**Kick-off: outdoor guard robot for exhibition parks**

An operator of large exhibition parks wants a person-high wheeled guard robot. By day it guides visitors. By night it patrols, reports people, fire and noise to the guard room by radio, and lets the guards speak through it. It has a head that looks about and two arms, which visitors must neither see nor reach while it patrols. We build two a year. The operator's technicians have hand tools and a trolley, no hoist.

**Targets**
- Passes gates 1,000 mm wide. At most 1,200 mm long, 1,800 mm high and 300 kg.
- Paved paths, ramps of 1 in 12, lips of 10 mm, rain, 0 to 35 °C. It must not drive off a step.
- At least 0.8 m/s, and four hours between charges. The parks' chargers give 24 V and 30 A.
- Each hand holds 2 kg, on things up to 80 mm wide, at 350 mm beyond the robot's side and 750 mm above the ground. The operator's hand tools have the flange ISO 9409-1-31.5-4-M5.
- It stops before it reaches a person in its path, also downhill. Emergency stops to ISO 13850 are in reach from every side.
- With people near the working arms, no moving part presses with more than 150 N.
- A push of 200 N at 1,100 mm height doesn't tip it. Its lowest edge bears a person's step of 700 N.
- Two people can push it away when it is dead, and change its batteries.

**Cost**
Aim for 150,000 euros a robot in parts and work. Tooling for the whole project may cost 5,000 euros.

**Means**
We are a builder of special machines, with our own assembly, wiring and test bay. Our usual suppliers cast, mould, laminate, forge, print, machine, spin, cut, fold, weld, coat and assemble circuit boards.

**Design reasoning**

**What the ground asks of the wheels**

I budget 250 kg. A ramp of 1 in 12 takes 2,450 / 12 = 204 N, and rolling at 2% takes 49 N. On two driven wheels of 300 mm that is 253 / 2 × 0.15 = 19 N m each.

The lip is harder. With an estimated 70% of the weight on the driven wheels, each carries 860 N. Lifting that over 10 mm takes 860 × 0.054 = 46 N m. Wheels of 200 mm would need less torque but a friction of 0.48 against 0.39, which wet paving may not give.

Each wheel gets a 250 W motor with a 15:1 gearhead and a 3:1 toothed belt: 0.8 N m × 45 × 0.7 = 25 N m rated, and 60 at peak. Top speed is 1 m/s.

**Two driven wheels ahead, two casters behind**

Four driven and steered wheels would need eight motors. Two driven wheels turn the robot on the spot with two. Casters in front would meet every lip first, and can't pull themselves up. So the driven wheels stand ahead, 620 apart, and sprung 200 mm casters follow. The price is a nose that can pitch. Two rollers, 260 ahead of the axle and 40 off the ground, catch it.

The wheel's middle lies 99.5 outside the nearer bearing. At three times its static load the 25 mm C45 axle sees 3 × 860 × 99.5 / 1,534 = 167 N/mm². That 6205 bearing then carries 6.7 kN, against a static rating of 7.8. The belt's 1 kN at peak torque makes that about 7.3, too close on an estimated weight: a stronger bearing has to be chosen.

**Arms that fit inside the chest**

Arms hung outside under covers stay in the rain and within visitors' reach. I put them inside the torso, behind a door in each flank. The links are 280, 260, 60 and 120 long, so an arm reaches 720 from its shoulder. Hanging straight from 1,053, it would end 333 above the ground, deep inside the base. So the elbow folds by 150 degrees and the wrist by 135, and the arm leaves as a Z through an opening 294 wide and 373 high. With six joints the hand's pose would fix the elbow's place. A seventh lets the elbow move while the hand stays put.

**What each joint must hold**

I estimate the upper arm at 3.2 kg, forearm 2.3, wrist 1.2 and gripper 0.8. Stretched level with 2 kg:

- Shoulder pitch and roll need about 40 N m; they are rated 50.
- Upper-arm twist and elbow need 18; they are rated 20 and 25.
- Forearm twist and wrist pitch need 5.2; they are rated 7.
- Wrist yaw needs 3; it is rated 5.

Planetary gears would be cheaper, but their play adds up over seven joints. I choose hollow strain wave gears, whose crossed roller bearings carry the next link and whose bores can pass cables. Each has a 2:1 belt from a motor beside it, which keeps the joint short. At the shoulder a 90 W motor gives 0.29 × 2 × 160 × 0.7 = 65 N m.

The links are milled from 7075, since two robots a year don't pay for casting patterns. The upper arm is a channel with its belt inside. Even the shoulder's 120 N m peak gives only 75 N/mm² across the elbow motor's slot and about 175 at the cover's screw holes, which 7075, yielding near 500, bears.

The gripper's two jaws run on one screw with right- and left-hand threads and open to 100. They press with 60 N, which at a friction of 0.4 holds 48 N, against 20 for the payload.

**Doors and head**

A gust of 20 m/s puts 240 Pa × 0.126 m² = 30 N on a door, or about 6 N m at its hinge. The worm gearmotor gives 8 and locks itself, up to its clutch's 12.

The head pans on a crossed roller ring, through whose 35 mm bore its cables rise, and tilts on two ball bearings. A 10 kg head whose centre lies 50 mm off the tilt axis would need 5 N m; the drive is rated 7. Panning needs about 1 N m to start, of 4.

**A steel frame below, an aluminium column above**

Welded 40 × 2 square tube carries the wheels, batteries and a 9.5 mm bridge plate. The steel plates on it are laser-cut, which needs no tooling. A raw sheet edge can cut, so all of the robot's sheets are deburred before any coating. On the bridge stands a 50 × 100 × 6 aluminium tube, to which both shoulders bolt. Both shoulders' peaks together, 240 N m, give 13 N/mm² at its bolt holes.

**A skin without moulds**

Laminated or thermoformed shells need a mould for each shape. With dozens of shapes, 5,000 euros of tooling rules them out. The skin is sintered PA12, mostly 3 to 5 thick, in sections that are bonded over laps or flanges, filled and painted. A few head, neck and bezel prints come out with thin slivers, which can cut, so these are trimmed off before painting. Printing also gives bosses, pockets and louvres at no extra set-up.

**Batteries, and stopping in time**

Computers, scanners, lamps and radios take about 200 W, and driving about 100. Four hours need 1.2 kWh. Two 12 V, 100 Ah lead batteries hold 2.4. Lithium would save some 35 kg, but the mass limit doesn't ask for that, lead costs less, and low weight steadies the robot.

Each wheel motor's spring brake holds 0.8 N m, which is 36 at the wheel and 480 N for both. From 1 m/s, with 0.15 s of reaction, the robot stands in 0.41 m on the level and 0.60 m down the ramp. Four laser scanners see all round, and their field reaches 0.70 m. Below their beam, at 197, only sprung bumpers with safety edges feel a person. They give less than 45 mm, against 0.41 m from full speed, so a lower field has to be worked out. Six sensors look down for steps; the front pair sees the ground 770 ahead of the axle.

The bumper bars slide on tongues 24 × 6.35. A 700 N step on the middle of the rubber bends one tongue with 25 N m, which is 160 N/mm². On the outer rim it is 235, and S355 bears that.

**Cables through moving joints**

One bus of 24 V and CAN runs down each arm to a driver on each limb, so that few cores cross a joint. It passes the shoulder pitch and the two twist joints in thin steel tubes, off the fast shafts, and loops over the shoulder roll joint and the elbow.

**Assembly and service**

1. Weld the frame; bolt on the finished wheel drives and the casters.
2. Add the equipment box, belly pan and column.
3. Fit the base shells and bumpers.
4. Bolt on each arm, built and wired on the bench.
5. Fit the door hinges, torso shells and head.
6. Slide in the batteries, close the tail, and hang the side hatches and doors.

For new batteries the rear bulb, tail skirt, battery door and a stop bar come off. The wired pair then slides out onto a trolley. Fuses and a hand release for both brakes lie behind the side hatches.

**Check against the brief**

- Gate, length, height: met, with 897 of 1,000, 1,047 of 1,200 and 1,600 of 1,800 over the bumpers and crown.
- Mass: 250 kg estimated; to be weighed.
- Ramp: met, 19 of 25 N m. Lip: 46 of 60 N m at peak; its friction of 0.39 is to be tested on wet paving.
- Rain and temperature: seals, drains and two fans are there; to be tested.
- Steps: on paper it stops with its wheels about 350 short of the edge on the level, and 170 down the ramp; to be tested. Missed down the ramp if a wheel's belt breaks.
- Speed: met, 1 m/s. Four hours: met on paper; to be tested.
- Charger: met, with a 30 A socket.
- Hands: 2 kg met on paper. Reach is 396 beyond the side at 750 height, met. Grip 100, met. Flange met.
- Arms out of sight: met by the doors. Out of reach: missed, as 12 / 0.345 = 35 N at a door's front edge slips its clutch; each door needs a latch.
- Reports and speech: cameras, flame sensor, microphones, loudspeakers and radios are there; to be tested.
- Stopping for a person: 0.60 of 0.70 m at worst with both wheels' belts whole; the scanners' own error must fit in the rest; to be tested on wet ground. Missed for a limb below their beam until there is a lower field. Missed down the ramp if a belt breaks: the 36 N that are then left take 125 J / 36 N = 3.5 m, and 3.6 with the reaction.
- Emergency stops: in reach from every side, with two at the front and one behind; conformity with ISO 13850 is to be tested.
- 150 N: missed close to the arm's joints, and at the hand of an almost straight arm. Reduced motor currents give 130 N at a door's rear edge. Beyond what holds the arm's weight they leave 25 N m at the shoulder, 10 at the elbow and 5 at the wrist, which is more than 150 N nearer than 167, 67 and 33 mm to those axes. An elbow bent by only 20 degrees lies 59 mm off the line from shoulder to grip, so the hand can thrust endwise with 10 / 0.059 = 170 N. The arms need pressure-sensing pads within those distances, and a collision switch behind each gripper, that stop and back off the arm before 150 N; their thickness has to be worked out, and the folded arm must still pass its door.
- Push: 220 N m against 365 forward, on the estimated centre of mass; to be tested.
- Step: the tongues hold on paper, save at the front bar's ends. There a step 90 behind the last tongue's root bends it with 64 N m, or 395 N/mm²: missed until each end has another tongue and guide. The guides and the pan's edge are to be tested.
- Dead robot: the motors' brakes release by hand, and those on the axles must too; pushing force to be tested. Battery change: met by layout, with 2 × 30 kg that slide level onto the trolley.
- Cost: not costed; quotes have to be summed against 150,000 euros, and tooling against 5,000. Mould-free shells, lead batteries and laser-cut plates serve it.

Weak spots, open until changed or, where no change is named, agreed with the buyer:
- The arms have no torque sensors, nor yet the pads and collision switches named above.
- The last three arm joints have no brakes, so a dead hand sinks slowly, and none of an arm's seven joints has a hard stop made for it. Those three need brakes, and all seven need stops.
- Each wheel's only brake acts through its belt. If one breaks on the ramp, the other brake's 240 N leaves 36 N to stop the robot, so the spring brakes must move from the motors to the axles and hold 36 N m there; their room and hand release have to be worked out.
- Beyond 70 degrees of pan the controller lets the head nod down by only 10, since at the full 20 its visor would brush an antenna.

The model that follows still has its brakes on the motors, and bare arms. We can't release the robot until the axle brakes, the stronger axle bearings, the lower field, the arm pads, the collision switches, the arms' missing brakes and stops, the door latches and the front bar's added tongues are designed and tested.

design.py (build123d, millimetres) builds the pieces and their assembly, and ends with product, the parts list, where each made piece names the folder of its shop programs. Its other words: bodies: what moves as one, the first standing still; joins: how the copies of a body hold; joints: a tree, each at 0 in the pose drawn; stops: copies that meet at the end of a range; couples: gears, screws, belts and cables; rolls: how it runs on the floor; cables: drawn only; order: each copy with the way it comes from, and how far; show: about six seconds of the product at work; along: threaded on before the wire is fixed; yearly: how many are made in a year; spec: the ratings, loads, sizes and flows of such a product; drives: what moves each axis; tools: tool points with their payload. Part 1 of 6:

FILE: design.py
"""Outdoor patrol robot: two driven wheels, a panning and tilting head, and two seven-joint arms folded behind the flank doors."""
import functools
import math
from bisect import bisect
from contextlib import contextmanager
from itertools import accumulate

from build123d import *


X, Y, Z = Vector(1, 0, 0), Vector(0, 1, 0), Vector(0, 0, 1)
SIDES = {1: "left", -1: "right"}
FAR = 900
CLEARANCE = {2: 2.4, 2.5: 2.9, 3: 3.4, 4: 4.5, 5: 5.5, 6: 6.6, 8: 9, 10: 11}
PILOT, SMALL_PILOT = 3.3, 2.3  # for 4.2 and 2.9 tapping screws in PA12
CLINCH = {4: (5.4, 7.9), 5: (6.4, 8.7)}  # hole and body of a self-clinching nut
WASHERS = {5: (5.3, 1), 6: (6.4, 1.6), 8: (8.4, 1.6), 10: (10.5, 2)}  # bore and thickness to ISO 7089
BEARING_PRESS = 0.02  # of a bearing in its N7 seat, and half of it on its k6 shaft; shoulders locate it
SLIP = 0.03  # pulleys and lead nuts slide into place, and retaining compound keeps them there; flats drive the pulleys

# The joints of 1 between screwed shells are closed with a bead of sealant
WALL, BASE_WALL, SEAM = 3, 4, 1
LAP, LAP_T, GLUE_GAP, BOND_FLANGE = 12, 2.5, 0.3, 14  # behind each bonded seam lies a lap or a pair of flanges
# z, half width, front, back, fullness in front and behind, y of the widest line
BASE = [(225, 338, -398, 545, 2, 3.5, 0), (270, 337, -390, 540, 2, 3.5, 0), (370, 335, -362, 520, 2, 3.5, 0), (450, 333, -343, 490, 2, 3.4, 0), (520, 330, -328, 440, 2.1, 3.2, 0),
        (560, 323, -317, 395, 2.1, 3, 0), (600, 299, -299, 335, 2.1, 2.5, 0), (650, 265, -267, 262, 2, 2, 0)]
TORSO = [(706, 266, -265, 262, 2, 2, 0), (745, 274, -275, 280, 2, 3, 0), (790, 278, -281, 288, 2, 5, 0), (900, 280, -283, 285, 2, 5.5, 0), (1000, 272, -266, 268, 2, 5.5, 0),
         (1060, 262, -248, 250, 2, 5.5, 0), (1110, 252, -231, 230, 2, 5.5, 0), (1160, 240, -213, 212, 2, 5.5, 0)]
CREST = [(1166, 72, -174, 60, 5, 3, -100), (1228, 78, -241, 70, 6, 3, -140), (1284, 83, -277, 80, 6, 3, -165), (1375, 88, -306, 100, 7, 3.5, -190), (1432, 89, -322, 115, 7, 4, -200),
         (1492, 89, -319, 135, 7, 5, -200), (1528, 88, -308, 122, 7, 5, -195), (1543, 86, -302, 98, 7, 5, -190), (1548, 80, -295, 78, 7, 5, -190)]
# x, front, back, bottom, top, fullness
DOOR = [(228, -139, 178, 724, 1123, 3.4), (262, -138, 177, 724, 1122, 3.4), (283, -133, 169, 730, 1115, 3.4), (300, -119, 150, 756, 1102, 3.4), (315, -102, 127, 802, 1085, 3.6),
        (328, -86, 110, 834, 1069, 4), (335, -74, 98, 846, 1058, 4.5)]
OPENING = (0, -128, 166, 735, 1108, 3.6)
# x, nose, height of the shoulder, top, tail
FENDER = [(0, -420, 252, 290, 70), (80, -408, 254, 290, 70), (160, -370, 257, 296, 70), (230, -318, 266, 322, 70), (290, -298, 274, 366, 70), (345, -296, 276, 376, 62),
          (378, -291, 274, 369, 46), (402, -274, 262, 352, 22), (413, -238, 244, 330, -4)]
# z, half width, front, back, fullness, y of the widest line
TAIL = [(120, 355, 140, 558, 4, 2.8, 345), (240, 356, 150, 558, 4, 2.8, 345), (320, 354, 170, 548, 4, 2.6, 335), (390, 346, 200, 470, 3.5, 2.6, 315), (430, 330, 235, 380, 3, 2.6, 300), (440, 305, 270, 330, 3, 2.6, 298)]
SKIRT_Z, BASE_BOTTOM, BASE_TOP, FLANGE = 130, 240, 640, 4
BASE_SEAMS = (-60, 80, 410)
APRON_HALF, SILL_X, SILL_Y, SILL_TOP = 250, 345, (66, 196), 246
SLOT_Z, SLOT_BACK = (176, 230), -296
BIB = [(0, 447), (52, 457), (115, 487), (165, 524), (200, 562), (218, 602), (223, 655)]
HATCH = [(0, 465), (61, 486), (120, 531), (154, 578), (160, 618)]
BIB_STUDS = [(188, 600), (100, 497)]
BIB_RISE, LOCK_Z = 6, 597
# degrees from the front, z
SONAR_PORTS, INFRARED_PORTS, LAMP_PORT, STEP_PORT, GRILLE = [(0, 367), (26, 371), (92, 414)], [(0, 411), (75, 457)], (26, 303), (75, 413), (56, 422)
SONAR_D, INFRARED_D, HEADLAMP_D, GRILLE_D, SPEAKER_D = 38, 26, 46, 104, 88
STRIP_ENDS, STRIP_WIDTH, STRIP_DEPTH, STRIP_BOW = ((41, 541), (22, 474)), 17, 15, 4
LEAD_NOTCH, APRON_RECESS = (-146, 567), (140, 146, 166)
LEAD_GROOVE = (12, 14, 28, 10)  # width, depth at the notch, length, and degrees that it rises toward the charging socket
INLET_PORT, INLET_D, INLET_DEPTH, INLET_NOSE, INLET_CIRCLE = (18, 572), 58, 26, 30, 46  # isolator on the left and charging socket on the right, screwed behind the floors of pockets under the hatch
ISOLATOR_DEPTH, ISOLATOR_POSTS, SOCKET_DEPTH, SOCKET_FLANGE = 46, (16, -16), 40, 8
STEP_SENSOR, STEP_DEPTH, FLANK_STEP_DIP = (16, 34, 8), 16, 22  # the flank's sensors meet the ground 1,100 to the side
FRONT_STEP, REAR_STEP = ((228, -300, 203), 9, 20), ((76, 556, 168), 160, 30)  # place, degrees from the front and down: they meet the ground in the wheels' tracks, 770 ahead of the axle and 400 behind the casters
LAMP_SCOOP = 14  # a headlamp's hollow runs out toward the middle
BATTERY_DOOR_HALF, BATTERY_DOOR_Z, BATTERY_DOOR_SCREWS = 200, 286, [(186, 498, 320), (186, 440, 470)]
STOP_AT, STOP_WAY, STOP_HOLE = (279, -176, 584), (0.55, -0.6, 0.58), 22.3  # the panel hole of IEC 60947-5-1
SIDE_HATCH, HATCH_RIM, HATCH_GAP, HATCH_SEAL_T, HATCH_SCREW_X = (339, 354, 100, 245, 250, 480), 12, 1.3, 2, 345
BULB_Y, BULB_Z, BULB_R, BULB_STRAIGHT, BULB_SEAM, BULB_END, BULB_STUD = 345, 530, 125, 250, 285, 400, 110
BULB_STOP, BULB_SEAT = (-250, 338, 666), 598
RESET_X, RESET_RISE = 215, 40  # the reset button lies in the open, on the back of the bulb
WAIST_R, WAIST_TOP, WAIST_BOLT_R, WAIST_SPLIT, WINDOW, WINDOW_PITCH, WINDOW_R, TRANSDUCER_D = 270, 716, 246, -75, 48, 30, 264, 16
WAIST_BOLTS, CHEST_BOLTS = (-15, 15, 75), (-45, 45)
TORSO_SEAM_Y, TORSO_SEAM_Z, DECK_Z, DECK_T, DECK_HOLE = 12, 926, 1124, 2.28, 184
RIB_GROOVES, RIB_FLANK = (824, 926, 1030), [(1.5, 3.2), (5, 1.3), (13, -0.6)]  # from a groove's middle, depth
BACK_SEAM_Y, BACK_SCREW, CLEAT = 180, (131, 1100), (14, 16, 7)  # degrees from the front and z; width, depth, behind the screw's seat
DECK_SCREWS = [(60, -203), (180, -135), (130, 208)]
COLLAR_TOP, COLLAR_END, COLLAR_SCREWS, COLLAR_SCREW_Z = 1150, 150, (-83, -33, 33, 83), 1131
BEZEL = [(0, 1090), (-56, 1078), (-104, 1046), (-166, 1047), (-192, 1024), (-202, 987), (-227, 968), (-236, 945), (-228, 920), (-203, 885), (-196, 839), (-166, 799), (-121, 783), (-66, 779),
         (0, 753), (66, 782), (121, 800), (172, 848), (192, 905), (182, 965), (150, 1000), (104, 1034), (56, 1078)]
BEZEL_STUDS, BEZEL_RISE = [(-100, 990), (-85, 880), (110, 985), (70, 845)], 12
BARRELS = [(-152, 1010, 60, -282, 46), (-191, 938, 60, -294, 36), (-136, 845, 74, -316, 38), (0, 810, 102, -314, 78)]  # x, z, outside, y of the mouth, bore
DOME_Z, DOME_R, DOME_SEAT = 1004, 64, -279
NOZZLE_BLOCK, NOZZLE_PITCH = (128, 903, 76, 84, -332), 28
DOOR_Y, DOOR_FACE, DOOR_GAP, DOOR_FRAME_X, DOOR_FRAME_T, SEAL_T = 12, 335, 2.9, 270, 3.04, 4
SEAL_EDGES = (-1, 4)  # of the tape, outward from the inner edge of the door's rim
DOOR_SCREWS = [(DOOR_Y + dy, z) for dy in (-62, 62) for z in (762, 1071)]
ANTENNA_X, ANTENNA_Z, LAMP_SEAT, LAMP_TIP, LAMP_SPLIT, LAMP_Z, LAMP_UNITS = 313, 1104, 352, 402, (945, 968), 950, (990, 910)
HEAD_Y, HEAD_Z, HEAD_R, HEAD_RIM, HEAD_SLOT, HEAD_SEAM = -10, 1305, 210, 1190, 60, 26
RIM_STRIP, RIM_STRIP_R, SIDE_STRIP, BACK_STRIP = 6, (206, 210.5), (21, 102), (103, 257)  # contact strips form the nodding head's lower edge: height, radii, degrees from the front
HEAD_PLATE_Z, HEAD_PLATE_T, HEAD_LUG_T, CROWN_Z = 1440, 6.35, 15, 1548
HEAD_SIDE_SCREWS, HEAD_REAR_SCREWS, CREST_POSTS = [(x, y) for x in (16, 48) for y in (-105, -75)], [(0, -25), (0, 5)], [(50, -54), (45, -235)]
WELL_D, CREST_BEAD = 9, (5, 3)
BEACON_Z, BEACON_D, BEACON_SEAT, HOOD_R, HOOD_RISE, HOOD_ROOT, EAR_ROOT = 1403, 122, 180, 80, 9, 90, 100
VISOR = [(-400, 1440), (-335, 1440), (-294, 1361, 120), (-185, 1295), (-60, 1295), (-60, 1100), (-400, 1100)]
VISOR_FRONT = [(69, 1432, 12), (74, 1340)]
VISOR_SCREWS, VISOR_SIDE_SCREW, VISOR_PAD = [(58, -316, 1417), (63, -200, 1200)], (77, -256, 1294), 2.5
CAP_Y, CAP_D, DISC_Y = -15, 104, -185
CAP_DRAINS, CAP_SCREW_X, CROWN_PLINTH = (6, 12, 3), 43, (64, 6)  # count, width and height of the drains; the sensor's plinth stands higher
NECK_R, NECK_Z, NECK_SCREW_R = 204, (1129, 1258), 98
COWL = (105, 150, 208, 42)
DECK_VENT, COWL_DAM = (67, 91, 161, 185), (188, 28)  # the air leaves over a dam that stands higher than the cowl's slots
APRON_SCREWS, FENDER_SCREWS, SILL_SCREWS, REAR_FENDER_SCREWS, TAIL_SCREWS = [(70, -392), (225, -303)], [(264, -287), (396, -180), (396, -12)], [(330, 101), (330, 161)], [(338, 274), (340, 340), (330, 426)], [(82, 543), (122, 538)]

# ---- Chassis and wheels
WHEEL_Y, WHEEL_R, TRACK, TYRE_WIDTH = -75, 150, 620, 66
TUBE, TUBE_WALL, RAIL_X, RAIL_Y, FRAME_Z = 40, 2, 195, (-280, 470), 250
TIES, POSTS, SLEEVE = (-220, 10, 320, 450), (10, 310), (16, 2.5)
TRAY_T, BRIDGE_Z, BRIDGE_T, BRIDGE_Y, PAN_T = 3.04, 545, 9.53, (-10, 330), 4.76
TRAY_TOP, BRIDGE_TOP, PAN_Z = FRAME_Z + TUBE + TRAY_T, BRIDGE_Z + BRIDGE_T, SKIRT_Z - PAN_T
PAN_POSTS, PAN_POST_D, PILLAR_TAP = [(0, -220), (0, 450), *((side * RAIL_X, y) for y in (-268, 130, 205) for side in SIDES)], 20, 18
CASTER_X, CASTER_Y, CASTER_R, CASTER_TRAIL, CASTER_HOLES, CASTER_PAD_T = 170, 377, 100, 45, (80, 105), 12.7
CASTER_TRAVEL, CASTER_PLAY = 15, 10  # the play takes up the tyre's width, 2 of weld scatter and grit, at any height of the spring
CASTER_ROOM = 2 * (CASTER_TRAIL + CASTER_R + CASTER_PLAY)
CORNER_POST, OUTRIGGER = (334, 383), (108, 40)  # outside each caster the belly pan hangs on an outrigger of the caster's pad
DRIVE_PLATE_T, DRIVE_BOLTS, MOTOR_OFFSET = 10, (-165, -40), (-126.5, 35)  # the motor lies where a belt of 525 is taut
WHEEL_BELT_WIDTH, WHEEL_TAKE_UP = 32, 2.5  # the motor slides so far each way in its slots
DRIVE_X = RAIL_X + TUBE / 2
WHEEL_MOTOR_D, WHEEL_MOTOR_PILOT, WHEEL_MOTOR_CIRCLE, WHEEL_MOTOR_SHAFT = 80, 50, 64, 16
HOUSING_D, HOUSING_LENGTH, HOUSING_FLANGE, HOUSING_CIRCLE, HOUSING_PILOT = 68, 75, 100, 85, 66
AXLE_D, BEARING_SEATS, PULLEY_SEAT, HUB_END, KEY = 25, (-75, -12), (18, 53), 120, (8, 7, 80, 65)  # along the axle from the drive plate; key to DIN 6885 and its middle
WHEEL_PULLEYS, GUARD_R, GUARD_HEIGHT, GUARD_SCREWS = (120, 40), (68.5, 44), 47, [(78, -14), (78, 14)]
BEARINGS = {6205: (25, 52, 15, 33.6), 6002: (15, 32, 9, 20.4)}
BATTERY, BATTERY_Y, BATTERY_POST_X, BATTERY_STOP_X, CLAMP_T, CLAMP_WIDTH, BATTERY_PLAY = (326, 172, 220), (101, 273), 171, 80, 4.76, 24, 2
TERMINAL, TERMINAL_D, TERMINAL_HEIGHT, LUG, LINK_FUSE = (130, -55), 18, 8, (2, 4, 32), (70, 26, 19)  # plus lies toward a battery's own +x; a lug's thickness, and its barrel's height and reach
PANEL_T, PANEL_Y, PANEL_Z, PANEL_TAB = 3.04, (0, 320), (300, 465), (410, 355)
WHEEL_GAP, GUARD_X, SPLICE_X, SPLICE_T, SPLICE_HOLES = 155, (355, 406), 367, 6.35, (-25, -9, 9, 25)  # half of the gap in the belly pan that a wheel leaves by
# The anti-tip rollers land at 9 degrees of pitch, just before the bumper; the drive wheels keep their load over a lip of 40, in a gutter of 26 and at the foot of a ramp of 1 in 6.5
ROLLER_X, ROLLER_Y, ROLLER_R, ROLLER_LIFT, ROLLER_HOLES = 85, -335, 31.5, 40, (45, 45)
BOX_HALF, BOX_Y, BOX_HEIGHT, BOX_LIP, BOX_T, BOX_SCREW_X = 170, (-212, -18), 150, 20, 2.28, 140
BOX_MIDDLE, LID_TOP = sum(BOX_Y) / 2, TRAY_TOP + BOX_HEIGHT + BOX_T
SCANNERS = [(0, -335, 0), (380, sum(SILL_Y) / 2, 90), (-380, sum(SILL_Y) / 2, -90), (0, 508, 180)]  # x, y, degrees from the front
SCANNER, SCANNER_FOOT, SCANNER_HEAD, SCANNER_HOLES, SCANNER_PLUG, SCANNER_PLAY = (80, 95), 46, 64, (28, -10), 28, 1.5
TAIL_SLOT = (170, 187, 207)  # half width and edges, about the beam at 197

# ---- Bumpers: feeds and bends (radius, degrees) of the bar's inner face from its middle outward
BUMPER_Z, BAR_HEIGHT, BAR_T, BAR_FRONT, BAR_REAR, BAR_SIDE, SIDE_BAR_Y = 97, 40, 3.04, -402, 567, 409, (-152, 384)
BAR_THICKNESS, RIVET_HOLE = {"Front": 4.76, "Rear": BAR_T, "Side": BAR_T}, 4.2  # the front bar's ends reach round the corners past its last tongues
FRONT_BAR = [(300, 28), 110, (-250, 22), 42, (42, 84), 62]
REAR_BAR = [225, (172, 80), 25]
LOOP_DEPTH, LOOP_FLAT, LOOP_WIDTH, LOOP_T, RIVET_PITCH, BRACKET_T, BRACKET_REACH = 66, 32, 24, 0.46, 18, 2.28, 25  # a loop takes 4 N/mm, and 600 N/mm2 at the stops
SIDE_LOOPS, REAR_LOOP_X = (WHEEL_Y, 307), 54
BUMPER_STROKE, BUMPER_STOP, STOP_CUSHION = 10, (16, 45), 30  # after its stroke a bar lies on posts and guides, with its edge still 10 proud of the body
SIDE_STOP_Y, REAR_STOP_X = 131, 200
# Each bar slides on welded tongues, which lie between a guide's floor and the belly pan: a step of 700 N on the edge gives 160 N/mm2 in the tongue and 140 in the guide
SIDE_GUIDES, FRONT_GUIDE_TURN, REAR_GUIDE_TURN, TONGUE = (-118, 350), 19, 70, (24, 45, 6.35)
GUIDE, GUIDE_TUNNEL, GUIDE_SCREW_X, WELD_RELIEF = (72, 21, 15.5), (46, 8.5), 29, 4

# ---- Column and door hinges
COLUMN, COLUMN_Y, COLUMN_TOP, FOOT, FOOT_T, FOOT_BOLT = (50, 100, 6), 140, 965, 250, 12.7, 108
DOWEL_HOLE, DOWEL_SLOT = 8.02, 1.5  # the foot has one reamed hole, and one slot that takes up so much shrinkage of the welds each way
COLUMN_BOLTS, COLUMN_SLEEVE = [(y, z) for y in (140, 170) for z in (868, 940)], (14, 2.5)
WAIST_PLATE_T, WAIST_SPACERS = 6.35, [(160, 15), (160, 160)]
WAIST_PLATE_TOP = BASE_TOP - FLANGE
RACK_HALF, RACK_Z, RACK_T, RACK_SCREWS, RACK_X, RACK_ROWS = 48, (700, 958), 3.04, (715, 930), 26, (745, 805, 865, 925)
HINGE_X, HINGE_Y, HINGE_D, BEAM_Z, BEAM_T, BEAM_SCREWS = 238, 206, 12, (851, 974), 3.04, (885, 955)
GOOSE_T, GOOSE_R, GOOSE_SCREWS = 12, (60, 72), (-66, -80)
DOOR_GEAR_Z, DOOR_GEAR_SCREWS = 905, (-30, -60)
FAN_Z, FAN_HOLES, FAN_SEAT, LOUVRE_FALL = 1012, 50, 22, 30

# ---- Arms. Gear: outside, length, where its two rings meet, pilot, bolt circle and screw, output flange, its circle, screw, count and pilot, bore, input shaft
DRIVES = {
    "Size 25": dict(d=88, length=50, split=20, pilot=62, circle=78, screw=(4, 30), flange=54, out=(42, 5, 6), recess=30, bore=18, shaft=24, ratio=160, grams=1400,
                    plate=8, belt=9, pitch=3, pulleys=(46, 23), watts=90, holds=0.32, motor=(40, 58, 18, 12), face=(16, 30, 3, 4), spindle=6, motor_grams=520),
    "Size 20": dict(d=72, length=45, split=16, pilot=50, circle=63, screw=(3, 25), flange=46, out=(36, 4, 6), recess=26, bore=15, shaft=20, ratio=120, grams=850,
                    plate=8, belt=9, pitch=3, pulleys=(38, 19), watts=60, holds=0.2, motor=(35, 50, 16, 10), face=(14, 26, 3, 4), spindle=5, motor_grams=360),
    "Size 14": dict(d=55, length=32, split=12, pilot=38, circle=47, screw=(3, 20), flange=34, out=(26, 3, 4), recess=18, bore=11, shaft=15, ratio=100, grams=380,
                    plate=6, belt=6, pitch=2, pulleys=(30, 15), watts=20, holds=0, motor=(26, 44, 0, 11), face=(10, 21, 2.5, 2), spindle=4, motor_grams=140)}
SHOULDER_FLANGE = (115, 90, 105, 8)  # outside, pilot H7, circle of eight M5, thickness
SHOULDER_Y, SHOULDER_Z, J1_TO_J2, UPPER_ARM, FOREARM, J6_TO_J7, J7_TO_GRIP = 85, 1053, 108, 280, 260, 60, 120
ELBOW_FOLD, WRIST_FOLD, J1_MOTOR_WAY = 150, 135, -45
BELT_LENGTHS = {1: 273, 2: 246, 3: 225, 4: 300, 5: 170, 6: 252, 7: 160}
BELT_CENTRES = {1: 81.7, 2: 68.05, 3: 66.8, 4: 104.55, 5: 48.4, 6: 89.65, 7: 43.3}  # where those stock belts are taut
TAKE_UP, GUIDE_WALL, DRIVER_PAD = 1, 0.5, 7  # each motor slides so far each way in its slots
CHEEK_OFFSET = {2: 28, 4: 31, 6: 30, 7: 15}  # from the limb's middle to the face that the gear stands on
SHOULDER_FOOT, ELBOW_FOOT, HAND_FOOT, SPIGOT, LEAD_IN, FILLET = 72, 62, 66, 2.5, 0.5, 8.5
TOOL_FLANGE, TOOL_PIN = (31.5, 20), 5  # ISO 9409-1-31.5-4-M5
PALM, RAIL_V, SCREW_V, SCREW_W, JAW_MIDDLE, STROKE, LEAD = (74, 21, 8), -9, 11, 17, 14, 50, 1.5
FINGER, PAD_T, END_T, GRIP_MOTOR, GRIP_PULLEY = (9.5, 9, 68), 2, 4.76, (8, -13.85), 11.5
RAIL_SCREWS, END_SCREWS = (-60, -40, 40, 60), (-15, -2)

# ---- Neck
NECK_PLATE_T, NECK_PLATE_SCREWS, DECK_BOLTS = 10, (40, 140, 174), [(48, 110), (48, 140)]
RING_D, RING_T, RING_CIRCLES, RING_BORE, RING_RELIEF = 95, 15, (83, 45), 35, (72, 1)  # crossed roller ring RU66
PAN_PLATE_Z, PAN_PLATE_T, NECK_SCREWS = 1159, 6.35, (-50, 50)
PAN_PULLEY, TILT_PULLEY, NECK_PULLEY, PAN_CENTRES, TILT_MOTOR, NECK_BELT = 62, 93, 31, 73.3, (38, -80.8), (9, 21)  # the belt's edges, from the gearhead's face
NECK_STAGES, MOTOR_PLATE_T, MOTOR_PLATE_SCREW, MOTOR_WAY, PAN_SPACER = [(32, 46), (28, 44), (28, 16), (26, 10)], 3.04, 25, 35, 8
PAN_RANGE, PAN_OVERTRAVEL, TILT_RANGE, TILT_OVERTRAVEL = 90, 3, 20, 0.6
PAN_STOP_R, PAN_STOP, TILT_STOP_R, STOP_PIN = 56, (14, 31), 42, 8
NECK_CHEEK_X, CHEEK_T, TILT_D, NECK_CHEEK_SCREW, HEAD_CHEEK_SCREW = 56, 12, 15, 20, 14

# ---- Bought electronics: what it is, length, width, height, screw, grams
UNITS = {
    "Computer": ("fanless box computer 12 V 40 W with CAN, Ethernet and USB", 150, 70, 130, 4, 2400),
    "Wheel driver": ("DC servo driver 24 V 30 A with CAN, encoder input and two-channel safe torque off", 130, 45, 110, 4, 750),
    "Servo driver": ("DC servo driver 24 V 10 A with CAN, encoder and potentiometer inputs, brake output, and safely limited current and speed", 34, 40, 22, 3, 70),
    "Arm driver": ("potted four-axis DC servo driver 24 V, 6 A peak an axis, with CAN, encoder and potentiometer inputs, brake outputs, safely limited current and speed for each axis, and a 7.5 A fused outlet", 40, 30, 20, 3, 60),
    "Contactor": ("single-pole DC contactor 24 V 150 A with mirror contact", 60, 50, 60, 4, 480),
    "Main fuse": ("fuse holder with 100 A fuse", 70, 34, 30, 4, 110),
    "Branch fuses": ("fuse block with a 150 A minus bar and split plus input: two 30 A and two 20 A fuses, and one of 15 A", 96, 60, 30, 4, 260),
    "Charge fuse": ("fuse holder with 40 A fuse", 70, 34, 30, 4, 90),
    "Safety relay": ("two-channel safety controller 24 V with speed monitor, latching and self-restarting inputs, and outputs for two contactors, two brakes and the drivers' safe stop", 70, 70, 60, 4, 380),
    "Battery plug": ("keyed two-pole battery plug and socket 120 A", 70, 40, 35, 4, 160),
    "Brake release": ("latching hand lever for two Bowden cables, with interlock switch 24 V", 70, 34, 30, 4, 220),
    "Converter 12 V": ("DC converter 24 V to 12 V 200 W", 100, 56, 36, 4, 520),
    "Converter 5 V": ("DC converter 24 V to 5 V 50 W", 80, 50, 30, 4, 260),
    "Ethernet switch": ("five-port Ethernet switch 12 V 3 W that feeds its cameras", 70, 40, 22, 4, 140),
    "Gyro": ("rate gyro module 5 V", 40, 36, 25, 4, 90),
    "Radio": ("data radio 12 V 3 W", 70, 40, 22, 4, 150),
    "Satellite receiver": ("carrier-phase satellite receiver 12 V 4 W", 90, 80, 32, 4, 420),
    "Head camera": ("colour camera 12 V 2 W", 44, 50, 44, 4, 160)}
TERMINAL_FIELDS = {"Branch fuses": 50, "Safety relay": 34}  # their widths, where they have more than two rows
BOX_UNITS = [("Computer", 45, BOX_MIDDLE, 90), ("Computer", -45, BOX_MIDDLE, 90), ("Wheel driver", 125, BOX_MIDDLE, 90), ("Wheel driver", -125, BOX_MIDDLE, 90)]
LID_UNITS = [("Contactor", 115, -62, 0), ("Contactor", 115, -172, 0), ("Safety relay", -117, -52, 0)]
PANEL_UNITS = {1: [("Main fuse", 172, 330, 0), ("Charge fuse", 172, 372, 0), ("Branch fuses", 172, 427, 0)], -1: [("Brake release", -172, 372, 0)]}
PLUG_UNITS = [("Battery plug", -385, 410, 90)]
LID_SLOT, LID_WINDOW = (150, 18), (60, 68)  # the computers' plugs stand in the window
WAIST_UNITS = [("Converter 12 V", 125, -95, 90), ("Converter 5 V", -125, -95, 90), ("Gyro", 0, -185, 0), ("Radio", 165, 88, 90), ("Radio", -165, 88, 90), ("Ethernet switch", 182, -48, 90)]
RACK_UNITS = [("Servo driver", side * RACK_X, z, 90) for side in SIDES for z in RACK_ROWS[::-1]]
HEAD_UNITS = [("Satellite receiver", 0, -125, 90), ("Head camera", 0, -222, 180)]
BOARD, BOARD_CORNER, BOARD_HOLES, BOARD_T, POWER_BOARD, SENSOR_BOARD_Y = (100, 70), 3, (90, 60), 1.6, (-115, -176), -100
BOARD_PLUGS = [(x, y) for y in (-28, 28) for x in (-30, -10, 10, 30)] + [(-44, 0), (44, 0)]
FEED_PIN, FEED_PEGS = (BOARD_PLUGS[0][0], -23), (6.17, 6.02, 3)  # pin 1 and the two pegs of the power board's inlet, a Molex Mega-Fit of 23 A
WAIST_WAY, PAN_WAYS, HEAD_WAY = (85, -172), [(41, -280), (300, 190), (0, 425)], (24, -48)  # holes for cables
# what it is, grams, finish, half section from the face that it is bonded on
ROUND_UNITS = {
    "Ultrasonic sensor": ("weatherproof ultrasonic sensor 5 V, RS-485", 40, "#1c1c1e plastic", [(0, 0), (19, 0), (19, 14, 2), (14, 14), (13, 15), (10, 15), (9, 11), (0, 11)]),
    "Infrared sensor": ("infrared motion sensor 5 V, RS-485", 15, "#4a3028 plastic", [(0, 0), (13, 0), (13, 13, 2), (0, 14)]),
    "Headlamp": ("LED lamp 24 V 3 W", 60, "chrome", [(0, 0), (22, 0), (23, 24, 16), (0, 24)]),
    "Waist transducer": ("ultrasonic transducer 40 kHz with 5 V driver, RS-485", 8, "#55555a plastic", [(0, -3), (11, -3), (11, 0), (8, 0), (8, 7.5), (0, 7.5)]),
    "Speaker": ("weatherproof loudspeaker 10 W with 24 V amplifier and voice module, RS-485", 320, "black plastic", [(0, -32), (22, -32), (22, -18), (38, -4), (44, -4), (44, 0), (38, 0), (12, -10), (0, -8)]),
    "Flame sensor": ("ultraviolet flame sensor 5 V, RS-485", 50, "#2c2c30 plastic", [(0, 0), (23, 0), (23, 16, 4), (0, 17)]),
    "Microphone": ("directional sound detector 5 V, RS-485", 40, "#141416 plastic", [(0, 0), (18, 0), (17, 24, 4), (12, 24), (12, 20), (0, 20)]),
    "Spotlight": ("LED spotlight 24 V 5 W", 60, "chrome", [(0, 0), (19, 0), (19, 17, 8), (0, 19)]),
    "Thermal camera": ("thermal camera 12 V 3 W", 250, "#242426 plastic", [(0, 0), (39, 0), (39, 21, 2), (35, 21), (35, 26, 3), (0, 27)]),
    "Marker lamp": ("LED marker lamp 24 V 1 W", 12, "#1c1c1e plastic", [(0, 0), (10, 0), (10, 16.5), (8, 16.5), (8, 9), (0, 9)]),
    "Amber lamp": ("LED lamp 24 V 3 W", 20, "#ffb040 plastic", [(0, 0), (14, 0), (14, 6), (9, 6), (9, 24, 8), (0, 24)]),
    "Side sensor": ("near-infrared proximity sensor 5 V, RS-485", 15, "black plastic", [(0, 0), (13, 0), (13, 12, 5), (0, 12)]),
    "Beacon lamp": ("rotating beacon 24 V 10 W", 220, "#c01030 plastic", [(0, 0), (57.5, 0), (57.5, 14), (20, 16), (20, 50), (38, 70), (38, 118, 30), (0, 118)]),
    "Beacon globe": ("rotating beacon 24 V 10 W", 110, "#c4143c plastic", [(58, 0), (61, 0), (61, 156, 60), (0, 156), (0, 153), (58, 153, 57)]),
    "Satellite antenna": ("satellite antenna, flat mount", 240, "white plastic", [(0, 0), (55, 0), (55, 5, 3), (30, 11, 60), (0, 12)]),
    "Crown sensor": ("weatherproof all-round microphone array 5 V, IP67, with acoustic membranes", 70, "black plastic", [(0, 0), (32, 0), (32, 22, 8), (0, 22)]),
    "Stop collar": ("yellow collar for a stop button", 5, "#e8c020 plastic", [(11.2, 0), (19, 0), (18, 7), (11.2, 7)]),
    "Stop nut": ("panel nut M22x1 of a stop button", 4, "black plastic", [(11, 0), (15, 0), (15, 5), (11, 5)]),
    "Stop button": ("emergency stop button 22 mm, head 40 mm, two break contacts 24 V 6 A", 55, "#c8202c plastic", [(0, -42), (10, -42), (10, -20), (11, -20), (11, 0), (15, 0), (15, 8), (20, 10), (20, 22, 4), (0, 23)]),
    "Antenna": ("whip antenna with M8 bulkhead stud", 45, "black rubber", [(0, -22), (4, -22), (4, 0), (7, 0), (7, 14), (3, 56), (2, 60), (2, 174), (3.5, 175), (3.5, 186), (0, 186)]),
    "Hatch lock": ("keyed screw lock M6", 16, "chrome", [(0, -35), (3, -35), (3, 0), (10, 0), (9, 4, 1), (0, 4)]),
    "Lock insert": ("INSERT M6x10", 1, "brass", [(3, -10), (3.5, -10), (3.5, 0), (3, 0)]),
    "Hinge bush": ("flanged polymer bush 12x14x7", 1, "#d8c860 plastic", [(6.03, -6), (7, -6), (7, 0), (10, 0), (10, 1), (6.03, 1)]),
    "Screw bush": ("flanged polymer bush 5x7x5", 1, "#d8c860 plastic", [(2.53, -4.5), (3.5, -4.5), (3.5, 0), (5.5, 0), (5.5, 1), (2.53, 1)]),
    "Grommet": ("rubber grommet for a 16 hole in 5 plate", 2, "black rubber", [(4.5, -2), (9.5, -2), (9.5, 0), (8, 0), (8, PAN_T), (9, PAN_T), (7, PAN_T + 2), (4.5, PAN_T + 2)]),
    "Waist grommet": ("rubber grommet for a 36 hole in 6 plate", 6, "black rubber", [(15, -2), (20, -2), (20, 0), (18, 0), (18, WAIST_PLATE_T), (19, WAIST_PLATE_T), (17, WAIST_PLATE_T + 2), (15, WAIST_PLATE_T + 2)]),
    "Well plug": ("silicone blanking plug for a 9 hole", 1, "#dcdde0 rubber", [(0, -7), (4, -7), (WELL_D / 2 + 0.15, -6), (WELL_D / 2 + 0.15, 0), (5.5, 0), (5, 0.8), (0, 0.8)]),
    "Stop cushion": ("soft EPDM foam tube 15.4x36, 30 long", 3, "black foam", [(7.7, 0), (8 + BUMPER_STROKE, 0), (8 + BUMPER_STROKE, STOP_CUSHION), (7.7, STOP_CUSHION)]),
    "Motor spacer": ("spacer 4.3x10x8", 1, "aluminium", [(2.15, 0), (5, 0), (5, PAN_SPACER), (2.15, PAN_SPACER)]),
    "Reset button": ("sealed push button 22 mm, 24 V 1 A", 30, "#2050c0 plastic", [(0, -30), (10, -30), (10, -14), (11, -14), (11, 0), (14, 0), (14, 5), (9, 5), (9, 7, 1), (0, 7)]),
    "Wedge washer": ("pair of wedge-lock washers M10", 2, "zinc steel", [(5.35, 0), (8.3, 0), (8.3, 2), (5.35, 2)]),
    "Axle seal": ("shaft seal NBR 32x52x7", 14, "black rubber", [(16, 2), (20, 0), (26, 0), (26, 6.5), (16, 6.5)]),
    "Axle washer": ("shaft end washer 10.5x33x4", 24, "zinc steel", [(5.25, 0), (16.5, 0), (16.5, 4), (5.25, 4)])}


# ======================================================================== Modelling helpers
def facing(origin, way, across=None):
    way = Vector(way).normalized()
    across = Vector(across) if across else X if abs(way.Z) > 0.99 else Z.cross(way)
    return Plane(origin=origin, x_dir=across, z_dir=way)


def rod(at, d, start, end):
    return Solid.make_cylinder(d / 2, end - start, at.offset(start))


def post(x, y, d, z0, z1):
    return rod(facing((x, y, 0), Z), d, z0, z1)


def block(x0=-FAR, x1=FAR, y0=-FAR, y1=FAR, z0=0, z1=2 * FAR):
    return Solid.make_box(x1 - x0, y1 - y0, z1 - z0, Plane((x0, y0, z0)))


def polar(r, degrees):
    return r * math.cos(math.radians(degrees)), r * math.sin(math.radians(degrees))


def circle_of(d, count, first=0):
    return [polar(d / 2, first + 360 * k / count) for k in range(count)]


def both(points):
    return [(side * x, *rest) for x, *rest in points for side in (1, -1)]


def outline(points):
    """A flat face through corners (x, y), or (x, y, radius) where they are rounded."""
    corners, arcs = [Vector(*p[:2]) for p in points], []
    for k, p in enumerate(points):
        here = corners[k]
        a, b = (corners[k - 1] - here).normalized(), (corners[(k + 1) % len(points)] - here).normalized()
        r, half = p[2] if len(p) > 2 else 0, math.acos(a.dot(b)) / 2
        arcs.append((here + a * (r / math.tan(half)), here + (a + b).normalized() * (r / math.sin(half) - r), here + b * (r / math.tan(half))) if r else (here, None, here))
    edges = []
    for (start, middle, end), (onward, _, _) in zip(arcs, arcs[1:] + arcs[:1]):
        edges += [] if middle is None else [Edge.make_three_point_arc(start, middle, end)]
        edges += [Edge.make_line(end, onward)] if (onward - end).length > 1e-4 else []
    face = Face(Wire(edges))
    return face if face.normal_at().Z > 0 else -face


def rounded(x0, x1, y0, y1, r=0):
    return outline([(x0, y0, r), (x1, y0, r), (x1, y1, r), (x0, y1, r)])


def prism(at, face, start, end):
    return Solid.extrude(at.offset(start) * face, at.z_dir * (end - start))


def flowing(points, closed=True):
    """A face whose edge is one curve through the points; an open curve is shut by a line."""
    curve = Edge.make_spline([Vector(*p) for p in points], periodic=closed)
    return Face(Wire([curve] if closed else [curve, Edge.make_line(points[-1], points[0])]))


def turned(profile):
    """The solid of a half section (r, z) about Z; a third number rounds that corner."""
    return Solid.revolve(Plane.XZ * outline(profile), 360, Axis.Z)


def row_at(rows, u):
    """The row at u, on curves that pass through the rows and never overshoot."""
    k = min(max(bisect([r[0] for r in rows], u) - 1, 0), len(rows) - 2)
    rate = lambda j, i: (rows[j + 1][i] - rows[j][i]) / (rows[j + 1][0] - rows[j][0])

    def slope(j, i):
        p, q = rate(max(j - 1, 0), i), rate(min(j, len(rows) - 2), i)
        return 2 * p * q / (p + q) if p * q > 0 else 0

    h = rows[k + 1][0] - rows[k][0]
    t = (u - rows[k][0]) / h
    return (u, *((1 + 2 * t) * (1 - t) ** 2 * rows[k][i] + t * (1 - t) ** 2 * h * slope(k, i) + t * t * (3 - 2 * t) * rows[k + 1][i] + t * t * (t - 1) * h * slope(k + 1, i) for i in range(1, len(rows[0]))))


def quadrant(a, b, n, count=9):
    fine = [(a * math.cos(t) ** (2 / n), b * math.sin(t) ** (2 / n)) for t in (math.pi / 2 * (1 - math.cos(math.pi * k / 200)) / 2 for k in range(200))] + [(0, b)]
    run = [0, *accumulate(math.dist(p, q) for p, q in zip(fine, fine[1:]))]
    spots = [(min(bisect(run, s := run[-1] * k / count) - 1, 199), s) for k in range(count + 1)]
    return [tuple(p + (q - p) * (s - run[i]) / (run[i + 1] - run[i]) for p, q in zip(fine[i], fine[i + 1])) for i, s in spots]


def level_ring(row):
    z, half, front, back, n_front, n_back, mid = row
    side = quadrant(half, back - mid, n_back)[::-1] + [(x, -y) for x, y in quadrant(half, mid - front, n_front)[1:]]
    return [Vector(x, mid + y, z) for x, y in side[1:] + [(-x, y) for x, y in side[-2::-1]]]


def door_ring(row):
    x, y0, y1, z0, z1, n = row
    return [Vector(x, (y0 + y1) / 2 + p.X, p.Y) for p in level_ring((0, (y1 - y0) / 2, z0, z1, n, n, (z0 + z1) / 2))]


def fender_ring(row):
    x, nose, shoulder, top, tail = row
    along = lambda f: nose + (tail - nose) * f
    points = [(along(0.5), 20), (along(0.15), 28), (nose + 3, 70), (nose, 125), (nose, 175), (nose + 3, shoulder - 38), (nose + 24, shoulder - 2), (along(0.22), shoulder + 0.27 * (top - shoulder)),
              (along(0.4), shoulder + 0.72 * (top - shoulder)), (along(0.62), top), (along(0.82), top - 22), (along(0.95), top - 85), (tail, 185), (tail, 120), (tail - 6, 65), (along(0.85), 28)]
    return [Vector(x, y, z) for y, z in points]


def hull(ring, rows, way, wall=0, count=14, shut=False, mirrored=False):
    """A smooth solid through the rows. With wall: the room inside it (negative: a skin so far outside), which ends one wall short of a shut last row."""
    fine = [row_at(rows, rows[0][0] + (rows[-1][0] - wall * shut - rows[0][0]) * k / 300) for k in range(301)]
    run = [0, *accumulate(math.hypot(b[0] - a[0], max(abs(v - u) for u, v in zip(a[1:5], b[1:5]))) for a, b in zip(fine, fine[1:]))]
    chosen = [fine[min(bisect(run, run[-1] * k / (count - 1) - 1e-9), 300)] for k in range(count)]
    grid = [ring(row) for row in [(-r[0], *r[1:]) for r in chosen[:0:-1]] * mirrored + chosen]
    wires = []
    for k, points in enumerate(grid):
        middle, moved = sum(points, Vector()) / len(points), []
        for j, p in enumerate(points):
            inward = (points[(j + 1) % len(points)] - points[j - 1]).cross(way).normalized()
            inward *= math.copysign(1, inward.dot(middle - p))
            rise = grid[min(k + 1, len(grid) - 1)][j] - grid[max(k - 1, 0)][j]
            moved.append(p + inward * (wall * min(math.hypot(1, rise.dot(inward) / rise.dot(way)), 3)))
        wires.append(Wire([Edge.make_spline(moved, periodic=True, parameters=list(range(len(moved) + 1)))]))
    return Solid.make_loft(wires)


def on_skin(rows, degrees, z):
    """The plane that touches an upright shell so many degrees from its front, looking out."""
    def point(angle, height):
        _, half, front, back, n_front, n_back, _ = row_at(rows, height)
        dx, dy = polar(1, angle - 90)
        depth, n = (-front, n_front) if dy < 0 else (back, n_back)
        r = (abs(dx / half) ** n + abs(dy / depth) ** n) ** (-1 / n)
        return Vector(r * dx, r * dy, height)

    return facing(point(degrees, z), (point(degrees + 1, z) - point(degrees - 1, z)).cross(point(degrees, z + 3) - point(degrees, z - 3)))


def on_front(rows, x, z):
    """The plane, looking straight ahead, through the front of an upright shell."""
    _, half, front, _, n, _, _ = row_at(rows, z)
    return facing((x, front * (1 - abs(x / half) ** n) ** (1 / n), z), -Y)


def sided(side, plane):
    flip = lambda v: Vector(side * v.X, v.Y, v.Z)
    return Plane(origin=flip(plane.origin), x_dir=flip(plane.x_dir) * side, z_dir=flip(plane.z_dir))


def cut(*tools):
    add(list(tools), mode=Mode.SUBTRACT)


def keep(tool):
    add(tool, mode=Mode.INTERSECT)


def mirror_of(shape):
    with BuildPart() as piece:
        mirror(shape, about=Plane.YZ)
    return piece.part


# ======================================================================== Base shells
@functools.cache
def base_body(wall=0):
    return hull(level_ring, BASE, Z, wall)


@functools.cache
def torso_body(wall=0):
    return hull(level_ring, TORSO, Z, wall)


@functools.cache
def fender_body(wall=0):
    return hull(fender_ring, FENDER, X, wall, count=15, shut=True, mirrored=True)


@functools.cache
def tail_body(wall=0):
    return hull(level_ring, TAIL, Z, wall, count=12, shut=True)


def stop_plane():
    return facing(STOP_AT, STOP_WAY)


def reset_plane():
    way = Vector(0, *polar(1, RESET_RISE))
    return facing(Vector(RESET_X, BULB_Y, BULB_Z) + way * (BULB_R + 1), way)


def looking_down(origin, degrees, dip):
    """The plane of a step sensor that lies level, so many degrees from the front."""
    reach, fall = polar(1, dip)
    at = facing(origin, (*polar(reach, degrees - 90), -fall))
    return facing(origin, at.z_dir, at.y_dir)


def flank_step_plane():
    at, (c, s) = on_skin(BASE, *STEP_PORT), polar(1, FLANK_STEP_DIP)
    return facing(at.origin, at.z_dir * c - at.y_dir * s)


def step_socket(at):
    """The boss, and what is cut from it, for a step sensor."""
    rim = lambda grow, r: rounded(-STEP_SENSOR[0] / 2 - grow, STEP_SENSOR[0] / 2 + grow, -STEP_SENSOR[1] / 2 - grow, STEP_SENSOR[1] / 2 + grow, r)
    return [prism(at, rim(3, 4), -STEP_DEPTH - 3, 14)], [prism(at, rim(0.2, 2), -STEP_DEPTH, 18), rod(at, 10, -STEP_DEPTH - 8, 0)]


def inlet_screws():
    return circle_of(INLET_CIRCLE, 4, 45)


def inlet_socket(at):
    """The pocket whose floor is the panel of the isolator or the charging socket."""
    floor = at.offset(-INLET_DEPTH)
    return [rod(floor, INLET_D + 8, -FLANGE, 40)], [rod(floor, INLET_D, 0, 50), rod(floor, INLET_NOSE + 0.6, -FLANGE - 1, 1), *drilled(floor, inlet_screws(), CLEARANCE[4], FLANGE + 1)]


def strip_plane():
    a, b = (on_skin(BASE, *end).origin for end in STRIP_ENDS)
    middle = on_skin(BASE, *((u + v) / 2 for u, v in zip(*STRIP_ENDS)))
    along = (a - b).normalized()
    return Plane(origin=(a + b) / 2 + middle.z_dir * 5, x_dir=along, z_dir=middle.z_dir - along * middle.z_dir.dot(along))


def strip_face(play=0):
    r = STRIP_WIDTH / 2
    half = (on_skin(BASE, *STRIP_ENDS[0]).origin - on_skin(BASE, *STRIP_ENDS[1]).origin).length / 2 + 6 - r
    with BuildSketch(mode=Mode.PRIVATE) as strip:
        SlotArc(Edge.make_three_point_arc((-half, 0), (0, STRIP_BOW * math.copysign(1, -strip_plane().y_dir.Z)), (half, 0)), 2 * (r + play))
    return strip.sketch.face()


def waist_bolts(angles=WAIST_BOLTS):
    return [polar(WAIST_BOLT_R, a + turn - 90) for turn in (0, 180) for a in angles]


def bulb_stud(side):
    return facing((side * BULB_STUD, BULB_Y, BULB_SEAT), Z)


def socket_for(at, d, depth):
    """The boss, and what is cut from it, for a round unit that is bonded on its floor."""
    return [rod(at, d + 8, -depth - 4, 12)], [at * turned([(0, -depth - 6), (d / 4, -depth - 6), (d / 4, -depth), (d / 2 + 0.2, -depth), (d / 2 + 0.2, 25), (0, 25)])]


def stud_seat(at):
    return [rod(at, 20, -24, 20)], [rod(at, 11, -17, 30), rod(at, CLEARANCE[4], -30, 0)]


def bond_flange(x0=-FLANGE, x1=FLANGE, y=None):
    """A rib inside the base shell, half on each side of a bonded seam: at the middle, or across at y."""
    across = dict(y0=y - FLANGE, y1=y + FLANGE) if y else {}
    return block(x0, x1, **across, z0=BASE_BOTTOM - 10, z1=BASE_TOP - 20).cut(base_body(BOND_FLANGE))


def tail_flanges():
    return [bond_flange(*sorted((side * (BATTERY_DOOR_HALF + 15), side * FAR)), BASE_SEAMS[2]) for side in SIDES]


def base_section(bounds, fittings=(), flanges=()):
    """A section of the base shell, with the flange that lies on the waist plate."""
    room = (base_body(BASE_WALL) & block(z0=BASE_BOTTOM - 5, z1=BASE_TOP - FLANGE))
    for flange in flanges:
        room = room.cut(*flange.solids())
    bosses = [boss for pair in fittings for boss in pair[0]]
    with BuildPart() as section:
        add(base_body())
        keep(block(**bounds, z0=BASE_BOTTOM, z1=BASE_TOP))
        cut(room.cut(*bosses) if bosses else room)
        cut(post(0, 0, 2 * WAIST_BOLT_R - 26, 620, 660), *(post(side * x, y, CLEARANCE[5], 630, 660) for x, y in waist_bolts() for side in (1, -1)))
        for _, tools in fittings:
            if tools:
                cut(*tools)
        cut(rod(facing((0, WHEEL_Y, WHEEL_R), X), 2 * WHEEL_R + 24, 262, 400))
    return section.part


@functools.cache
def make_base_front_left():
    grille, lamp, strip, stop = on_skin(BASE, *GRILLE), on_skin(BASE, *LAMP_PORT), strip_plane(), stop_plane()
    scoop = lambda grow, out: Solid.make_loft([lamp.offset(w) * disc(d + 2 * grow, u).outer_wire() for d, u, w in ((HEADLAMP_D + 2, 0, -24 - grow), (80, -LAMP_SCOOP, out))])
    lock, dimple = on_front(BASE, 0, LOCK_Z), on_skin(BASE, 72, 586).origin
    fittings = [
        *(socket_for(on_skin(BASE, *port), SONAR_D, 14) for port in SONAR_PORTS[:2]),
        *(socket_for(on_skin(BASE, *port), INFRARED_D, 14) for port in INFRARED_PORTS),
        inlet_socket(on_skin(BASE, *INLET_PORT)), step_socket(flank_step_plane()),
        *(stud_seat(on_front(BASE, x, z)) for x, z in BIB_STUDS),
        ([scoop(FLANGE, 10)], [scoop(0, 12), rod(lamp, 12, -32, 0)]),
        ([prism(strip, strip_face(4), -STRIP_DEPTH - 4, 15)], [prism(strip, strip_face(0.3), -STRIP_DEPTH, 20), rod(strip, 8, -30, 0)]),
        ([rod(lock, 24, -22, 20)], [rod(lock, 15, -9, 30), rod(lock, 7, -30, 0)]),
        ([post(dimple.X, dimple.Y, 32, dimple.Z - 18, 630)], [post(dimple.X, dimple.Y, 24, dimple.Z - 13, 630)]),
        ([rod(grille, GRILLE_D - 4, -12, 12)], []),
    ]
    with BuildPart() as panel:
        add(base_section(dict(x0=0, y1=BASE_SEAMS[0]), fittings, [bond_flange(), bond_flange(100, FAR, BASE_SEAMS[0])]))
        add(grille * turned([(0, -7), (GRILLE_D / 2 + 2, -7), (GRILLE_D / 2 - 2, 5, 4), (0, 5)]))
        add(stop * turned([(0, -24), (33, -24), (28, 0, 5), (0, 0)]))
        cut(rod(grille, SPEAKER_D - 10, -20, 1), rod(stop, 44, -60, -4), rod(stop, STOP_HOLE, -10, 5))
        louvres = [(v, math.sqrt(41 ** 2 - v * v)) for v in range(-36, 37, 9)]
        cut(*(prism(grille, rounded(-half, half, v - 2, v + 2, 2), -2, 8) for v, half in louvres))
    return panel.part


def make_base_front_right():
    """Under the shut hatch the charging lead lies in a groove from the socket's pocket to the notch"""
    (width, depth, length, rise), pocket = LEAD_GROOVE, sided(-1, on_skin(BASE, *INLET_PORT))
    notch = facing(on_front(BASE, *LEAD_NOTCH).origin, -Y, X.rotate(Axis.Y, -rise))
    groove = lambda wall: prism(notch, slot_face(width + 2 * wall, length / 2, length / 2), -depth - wall, 30)
    with BuildPart() as panel:
        mirror(make_base_front_left(), about=Plane.YZ)
        add((groove(BASE_WALL) & base_body(2)).cut(rod(pocket, INLET_D + BASE_WALL, -60, 30)))
        cut(groove(0))
    return panel.part


@functools.cache
def make_base_cheek_left():
    return base_section(dict(x0=100, y0=BASE_SEAMS[0], y1=BASE_SEAMS[1] - SEAM), [socket_for(on_skin(BASE, *SONAR_PORTS[2]), SONAR_D, 14)], [bond_flange(100, FAR, BASE_SEAMS[0])])

def make_base_cheek_right():
    return mirror_of(make_base_cheek_left())


def side_hatch_screw():
    _, _, y0, y1, _, z1 = SIDE_HATCH
    return facing((HATCH_SCREW_X, (y0 + y1) / 2, z1), Z)


@functools.cache
def make_base_rear_left():
    x0, _, y0, y1, z0, z1 = SIDE_HATCH
    with BuildPart() as panel:
        add(base_section(dict(x0=0, y0=BASE_SEAMS[1], y1=BASE_SEAMS[2]), flanges=[bond_flange(), tail_flanges()[0]]))
        add(rod(bulb_stud(1), 16, -28, 0))
        cut(rod(bulb_stud(1), PILOT, -13, 1))
        add(prism(Plane.YZ, rounded(y0, y1, z0, z1, 12), x0 - 24, x0))
        cut(prism(Plane.YZ, rounded(y0 + 4, y1 - 4, z0 + 4, z1 - 4, 8), x0 - 40, x0 - FLANGE))
        cut(prism(Plane.YZ, rounded(y0 + HATCH_RIM, y1 - HATCH_RIM, z0 + HATCH_RIM, z1 - HATCH_RIM, 6), x0 - 10, x0 + 1))
        cut(post(BULB_STUD + 60, BULB_Y - 10, 14, 540, 620))  # cable way to the bulb
    return panel.part


def make_base_rear_right():
    return mirror_of(make_base_rear_left())


def battery_door_screws():
    return [facing(at, Y) for at in both(BATTERY_DOOR_SCREWS)]


def battery_door_lugs(play=0):
    return [block(*sorted((side * (x - 10 - play), side * (x + 70))), y - 16 - play, y, z - 10 - play, z + 10 + play) for x, y, z in BATTERY_DOOR_SCREWS for side in SIDES]


def make_base_tail():
    """The frame of the opening that the batteries slide through"""
    with BuildPart() as panel:
        add(base_section(dict(y0=BASE_SEAMS[2]), flanges=tail_flanges()))
        cut(block(-BATTERY_DOOR_HALF - SEAM, BATTERY_DOOR_HALF + SEAM, z0=BATTERY_DOOR_Z - SEAM))
        add([lug & base_body(2) for lug in battery_door_lugs()])
        cut(*(rod(at, PILOT, -14, 1) for at in battery_door_screws()))
    return panel.part


def make_battery_door():
    """With the batteries' vents"""
    seats = battery_door_screws()
    with BuildPart() as door:
        add(base_section(dict(x0=-BATTERY_DOOR_HALF, x1=BATTERY_DOOR_HALF, y0=BASE_SEAMS[2] + SEAM), [([rod(at, 16, 0, 40)], [rod(at, CLEARANCE[4], -1, 6), rod(at, 9, FLANGE, 40)]) for at in seats]))
        keep(block(z0=BATTERY_DOOR_Z))
        cut(*battery_door_lugs(SEAM))
        cut(*(prism(Plane.XZ, rounded(-90, 90, z - 3, z + 3, 3), -600, -480) for z in range(345, 400, 13)))
    return door.part


def make_side_hatch():
    """From its frame's face; it hooks over the frame's sill, and a screw through its top edge holds it"""
    x0, x1, y0, y1, z0, z1 = SIDE_HATCH
    top, roof = (z1 - z0) / 2, x1 - x0 - WALL
    sill, behind = HATCH_RIM + 0.4 - top, -FLANGE - 0.3
    with BuildPart() as lid:
        with BuildSketch(Plane.XY.offset(HATCH_GAP)):
            RectangleRounded(y1 - y0, z1 - z0, 12)
        extrude(amount=x1 - x0 - HATCH_GAP)
        fillet(lid.edges().group_by(Axis.Z)[-1], 5)
        with BuildSketch():
            RectangleRounded(y1 - y0 - 2 * FLANGE, z1 - z0 - 2 * FLANGE, 8)
        extrude(amount=roof, mode=Mode.SUBTRACT)
        with BuildSketch(Plane.YZ):
            add(outline([(sill, roof), (sill, behind), (sill - 3, behind), (sill - 5, behind - 1), (sill - 5, behind - WALL), (sill + FLANGE, behind - WALL), (sill + FLANGE, roof)]))
        extrude(amount=40, both=True)
        cut(rod(facing((0, top, HATCH_SCREW_X - x0), Y), CLEARANCE[4], -FLANGE - 1, 1))
    return lid.part


def make_hatch_lug():
    """About the hatch's screw, which it takes; it is bonded astride the frame's upper rim"""
    face, roof = SIDE_HATCH[0] - HATCH_SCREW_X, SIDE_HATCH[1] - WALL - 0.5 - HATCH_SCREW_X
    behind = face - FLANGE - GLUE_GAP
    with BuildPart() as lug:
        with BuildSketch(Plane.XZ):
            add(rounded(behind - FLANGE, roof, -22, -FLANGE))
            add(rounded(behind, face, -HATCH_RIM, 0), mode=Mode.SUBTRACT)
        extrude(amount=10, both=True)
        cut(post(0, 0, PILOT, -18, 0))
    return lug.part


def make_hatch_seal():
    """At its free thickness; the hatch squeezes it by a third."""
    _, _, y0, y1, z0, z1 = SIDE_HATCH
    rim = lambda inset: rounded(inset - (y1 - y0) / 2, (y1 - y0) / 2 - inset, inset - (z1 - z0) / 2, (z1 - z0) / 2 - inset, 12 - inset)
    return plate(rim(0), HATCH_SEAL_T, windows=[rim(FLANGE)])


def shield(points, grow=0):
    """The prism, seen from the front, of an outline that is the same on both sides."""
    half = [(x + grow * x / points[-1][0], z - grow * (1 - 2 * k / (len(points) - 1))) for k, (x, z) in enumerate(points)]
    return prism(Plane.XZ, flowing([(-x, z) for x, z in half[:0:-1]] + half, closed=False), 100, 450)


def make_bib():
    studs = [on_front(BASE, x, z) for x, z in both(BIB_STUDS)]
    with BuildPart() as bib:
        add(base_body(-BIB_RISE))
        keep(shield(BIB))
        cut(block(z0=BASE_TOP - 0.5), shield(HATCH, SEAM))
        cut(base_body(-0.8).cut(*(rod(at, 10, -17, 30) for at in studs)))
        cut(*(rod(at, PILOT, -18, -4) for at in studs))
    return bib.part


def make_charging_hatch():
    lock = on_front(BASE, 0, LOCK_Z)
    with BuildPart() as hatch:
        add(base_body(-BIB_RISE))
        keep(shield(HATCH))
        add(rod(lock, 22, -4, 14))
        cut(base_body(-0.8).cut(rod(lock, 14, -9, 30)))
        cut(rod(lock, CLEARANCE[6], -12, 20), rod(on_front(BASE, *LEAD_NOTCH), 16, -12, 20))
    return hatch.part


def make_light_strip_left():
    with BuildPart() as lens:
        add(prism(strip_plane(), strip_face(), -STRIP_DEPTH, 20))
        keep(base_body(-1.5))
        cut(prism(strip_plane(), strip_face(-2.5), -STRIP_DEPTH - 1, -STRIP_DEPTH + 3))
    return lens.part


def make_light_strip_right():
    return mirror_of(make_light_strip_left())


def bulb_body(wall=0):
    r, end = BULB_R - wall, BULB_END - wall
    nose = lambda side: Edge.make_ellipse(end - BULB_STRAIGHT, r, Plane((side * BULB_STRAIGHT, 0, 0)), 45 - 45 * side, 135 - 45 * side)
    half = Face(Wire([nose(1), Edge.make_line((BULB_STRAIGHT, r), (-BULB_STRAIGHT, r)), nose(-1), Edge.make_line((-end, 0), (end, 0))]))
    return Pos(0, BULB_Y, BULB_Z) * Solid.revolve(half, 360, Axis.X)


def bulb_lap():
    """The ring that a bulb's end is bonded on."""
    inside = lambda x: (BULB_R - BASE_WALL) * math.sqrt(1 - ((x - BULB_STRAIGHT) / (BULB_END - BASE_WALL - BULB_STRAIGHT)) ** 2)
    root, tip = BULB_SEAM - LAP, BULB_SEAM + LAP
    return turned([(inside(x) - sunk, x) for x, sunk in ((root, -1), (BULB_SEAM - 1, -1), (BULB_SEAM - 1, GLUE_GAP), (tip, GLUE_GAP), (tip, GLUE_GAP + LAP_T), (root, GLUE_GAP + LAP_T))])


def make_bulb_barrel():
    seats, stop = [bulb_stud(side) for side in SIDES], facing(BULB_STOP, Z)
    with BuildPart() as barrel:
        add(bulb_body())
        keep(block(-BULB_SEAM, BULB_SEAM))
        add(stop * turned([(0, -22), (33, -22), (31, 0, 4), (0, 0)]))
        cut(bulb_body(BASE_WALL).cut(*(rod(at, 18, 0, 90) for at in seats)))
        add(rod(reset_plane(), 42, -7, 0))
        cut(rod(reset_plane(), 34, -12, -FLANGE), rod(reset_plane(), STOP_HOLE, -10, 5))
        add([facing((0, BULB_Y, BULB_Z), X * side, -Z) * bulb_lap() for side in SIDES])
        cut(base_body(-SEAM))
        cut(rod(stop, 44, -40, -4), rod(stop, STOP_HOLE, -10, 5))
        cut(*(rod(at, CLEARANCE[4], -1, 7) for at in seats), *(rod(at, 10, 6, 90) for at in seats))  # screw wells
    return barrel.part


@functools.cache
def make_bulb_end_left():
    with BuildPart() as end:
        add(bulb_body())
        keep(block(x0=BULB_SEAM))
        cut(bulb_body(BASE_WALL))
        cut(base_body(-SEAM))
    return end.part


def make_bulb_end_right():
    return mirror_of(make_bulb_end_left())


# ======================================================================== Fenders and apron
def skirt_section(body, bounds, screws, inboard, extra=()):
    """A section of the dark skirt; it stands on the belly pan on bosses for tapping screws."""
    bosses = [post(x, y, 14, SKIRT_Z - 5, SKIRT_Z + 18) for x, y in screws]
    webs = [post(x, y, 44, SKIRT_Z - 5, SKIRT_Z + FLANGE) for x, y in screws]
    with BuildPart() as section:
        add(body())
        keep(block(**bounds, z0=SKIRT_Z))
        cut(body(BASE_WALL).cut(*bosses, *webs, *extra))
        cut(base_body(-SEAM) & block(z0=BASE_BOTTOM - 2))
        cut(inboard, *(post(x, y, CASTER_ROOM, SKIRT_Z - 1, 2 * CASTER_R + CASTER_TRAVEL) for x, y in both([(CASTER_X, CASTER_Y)])))
        cut(*(post(x, y, PILOT, SKIRT_Z - 1, SKIRT_Z + 14) for x, y in screws))
    return section.part


def scanner_slot(grow=0):
    z0, z1 = SLOT_Z
    return prism(Plane.XZ, outline([(-330 - 6 * grow, z0 + 8), (-200, z0 - grow), (200, z0 - grow), (330 + 6 * grow, z0 + 8), (190, z1 + grow, 200), (-190, z1 + grow, 200)]), -SLOT_BACK - grow, 500)
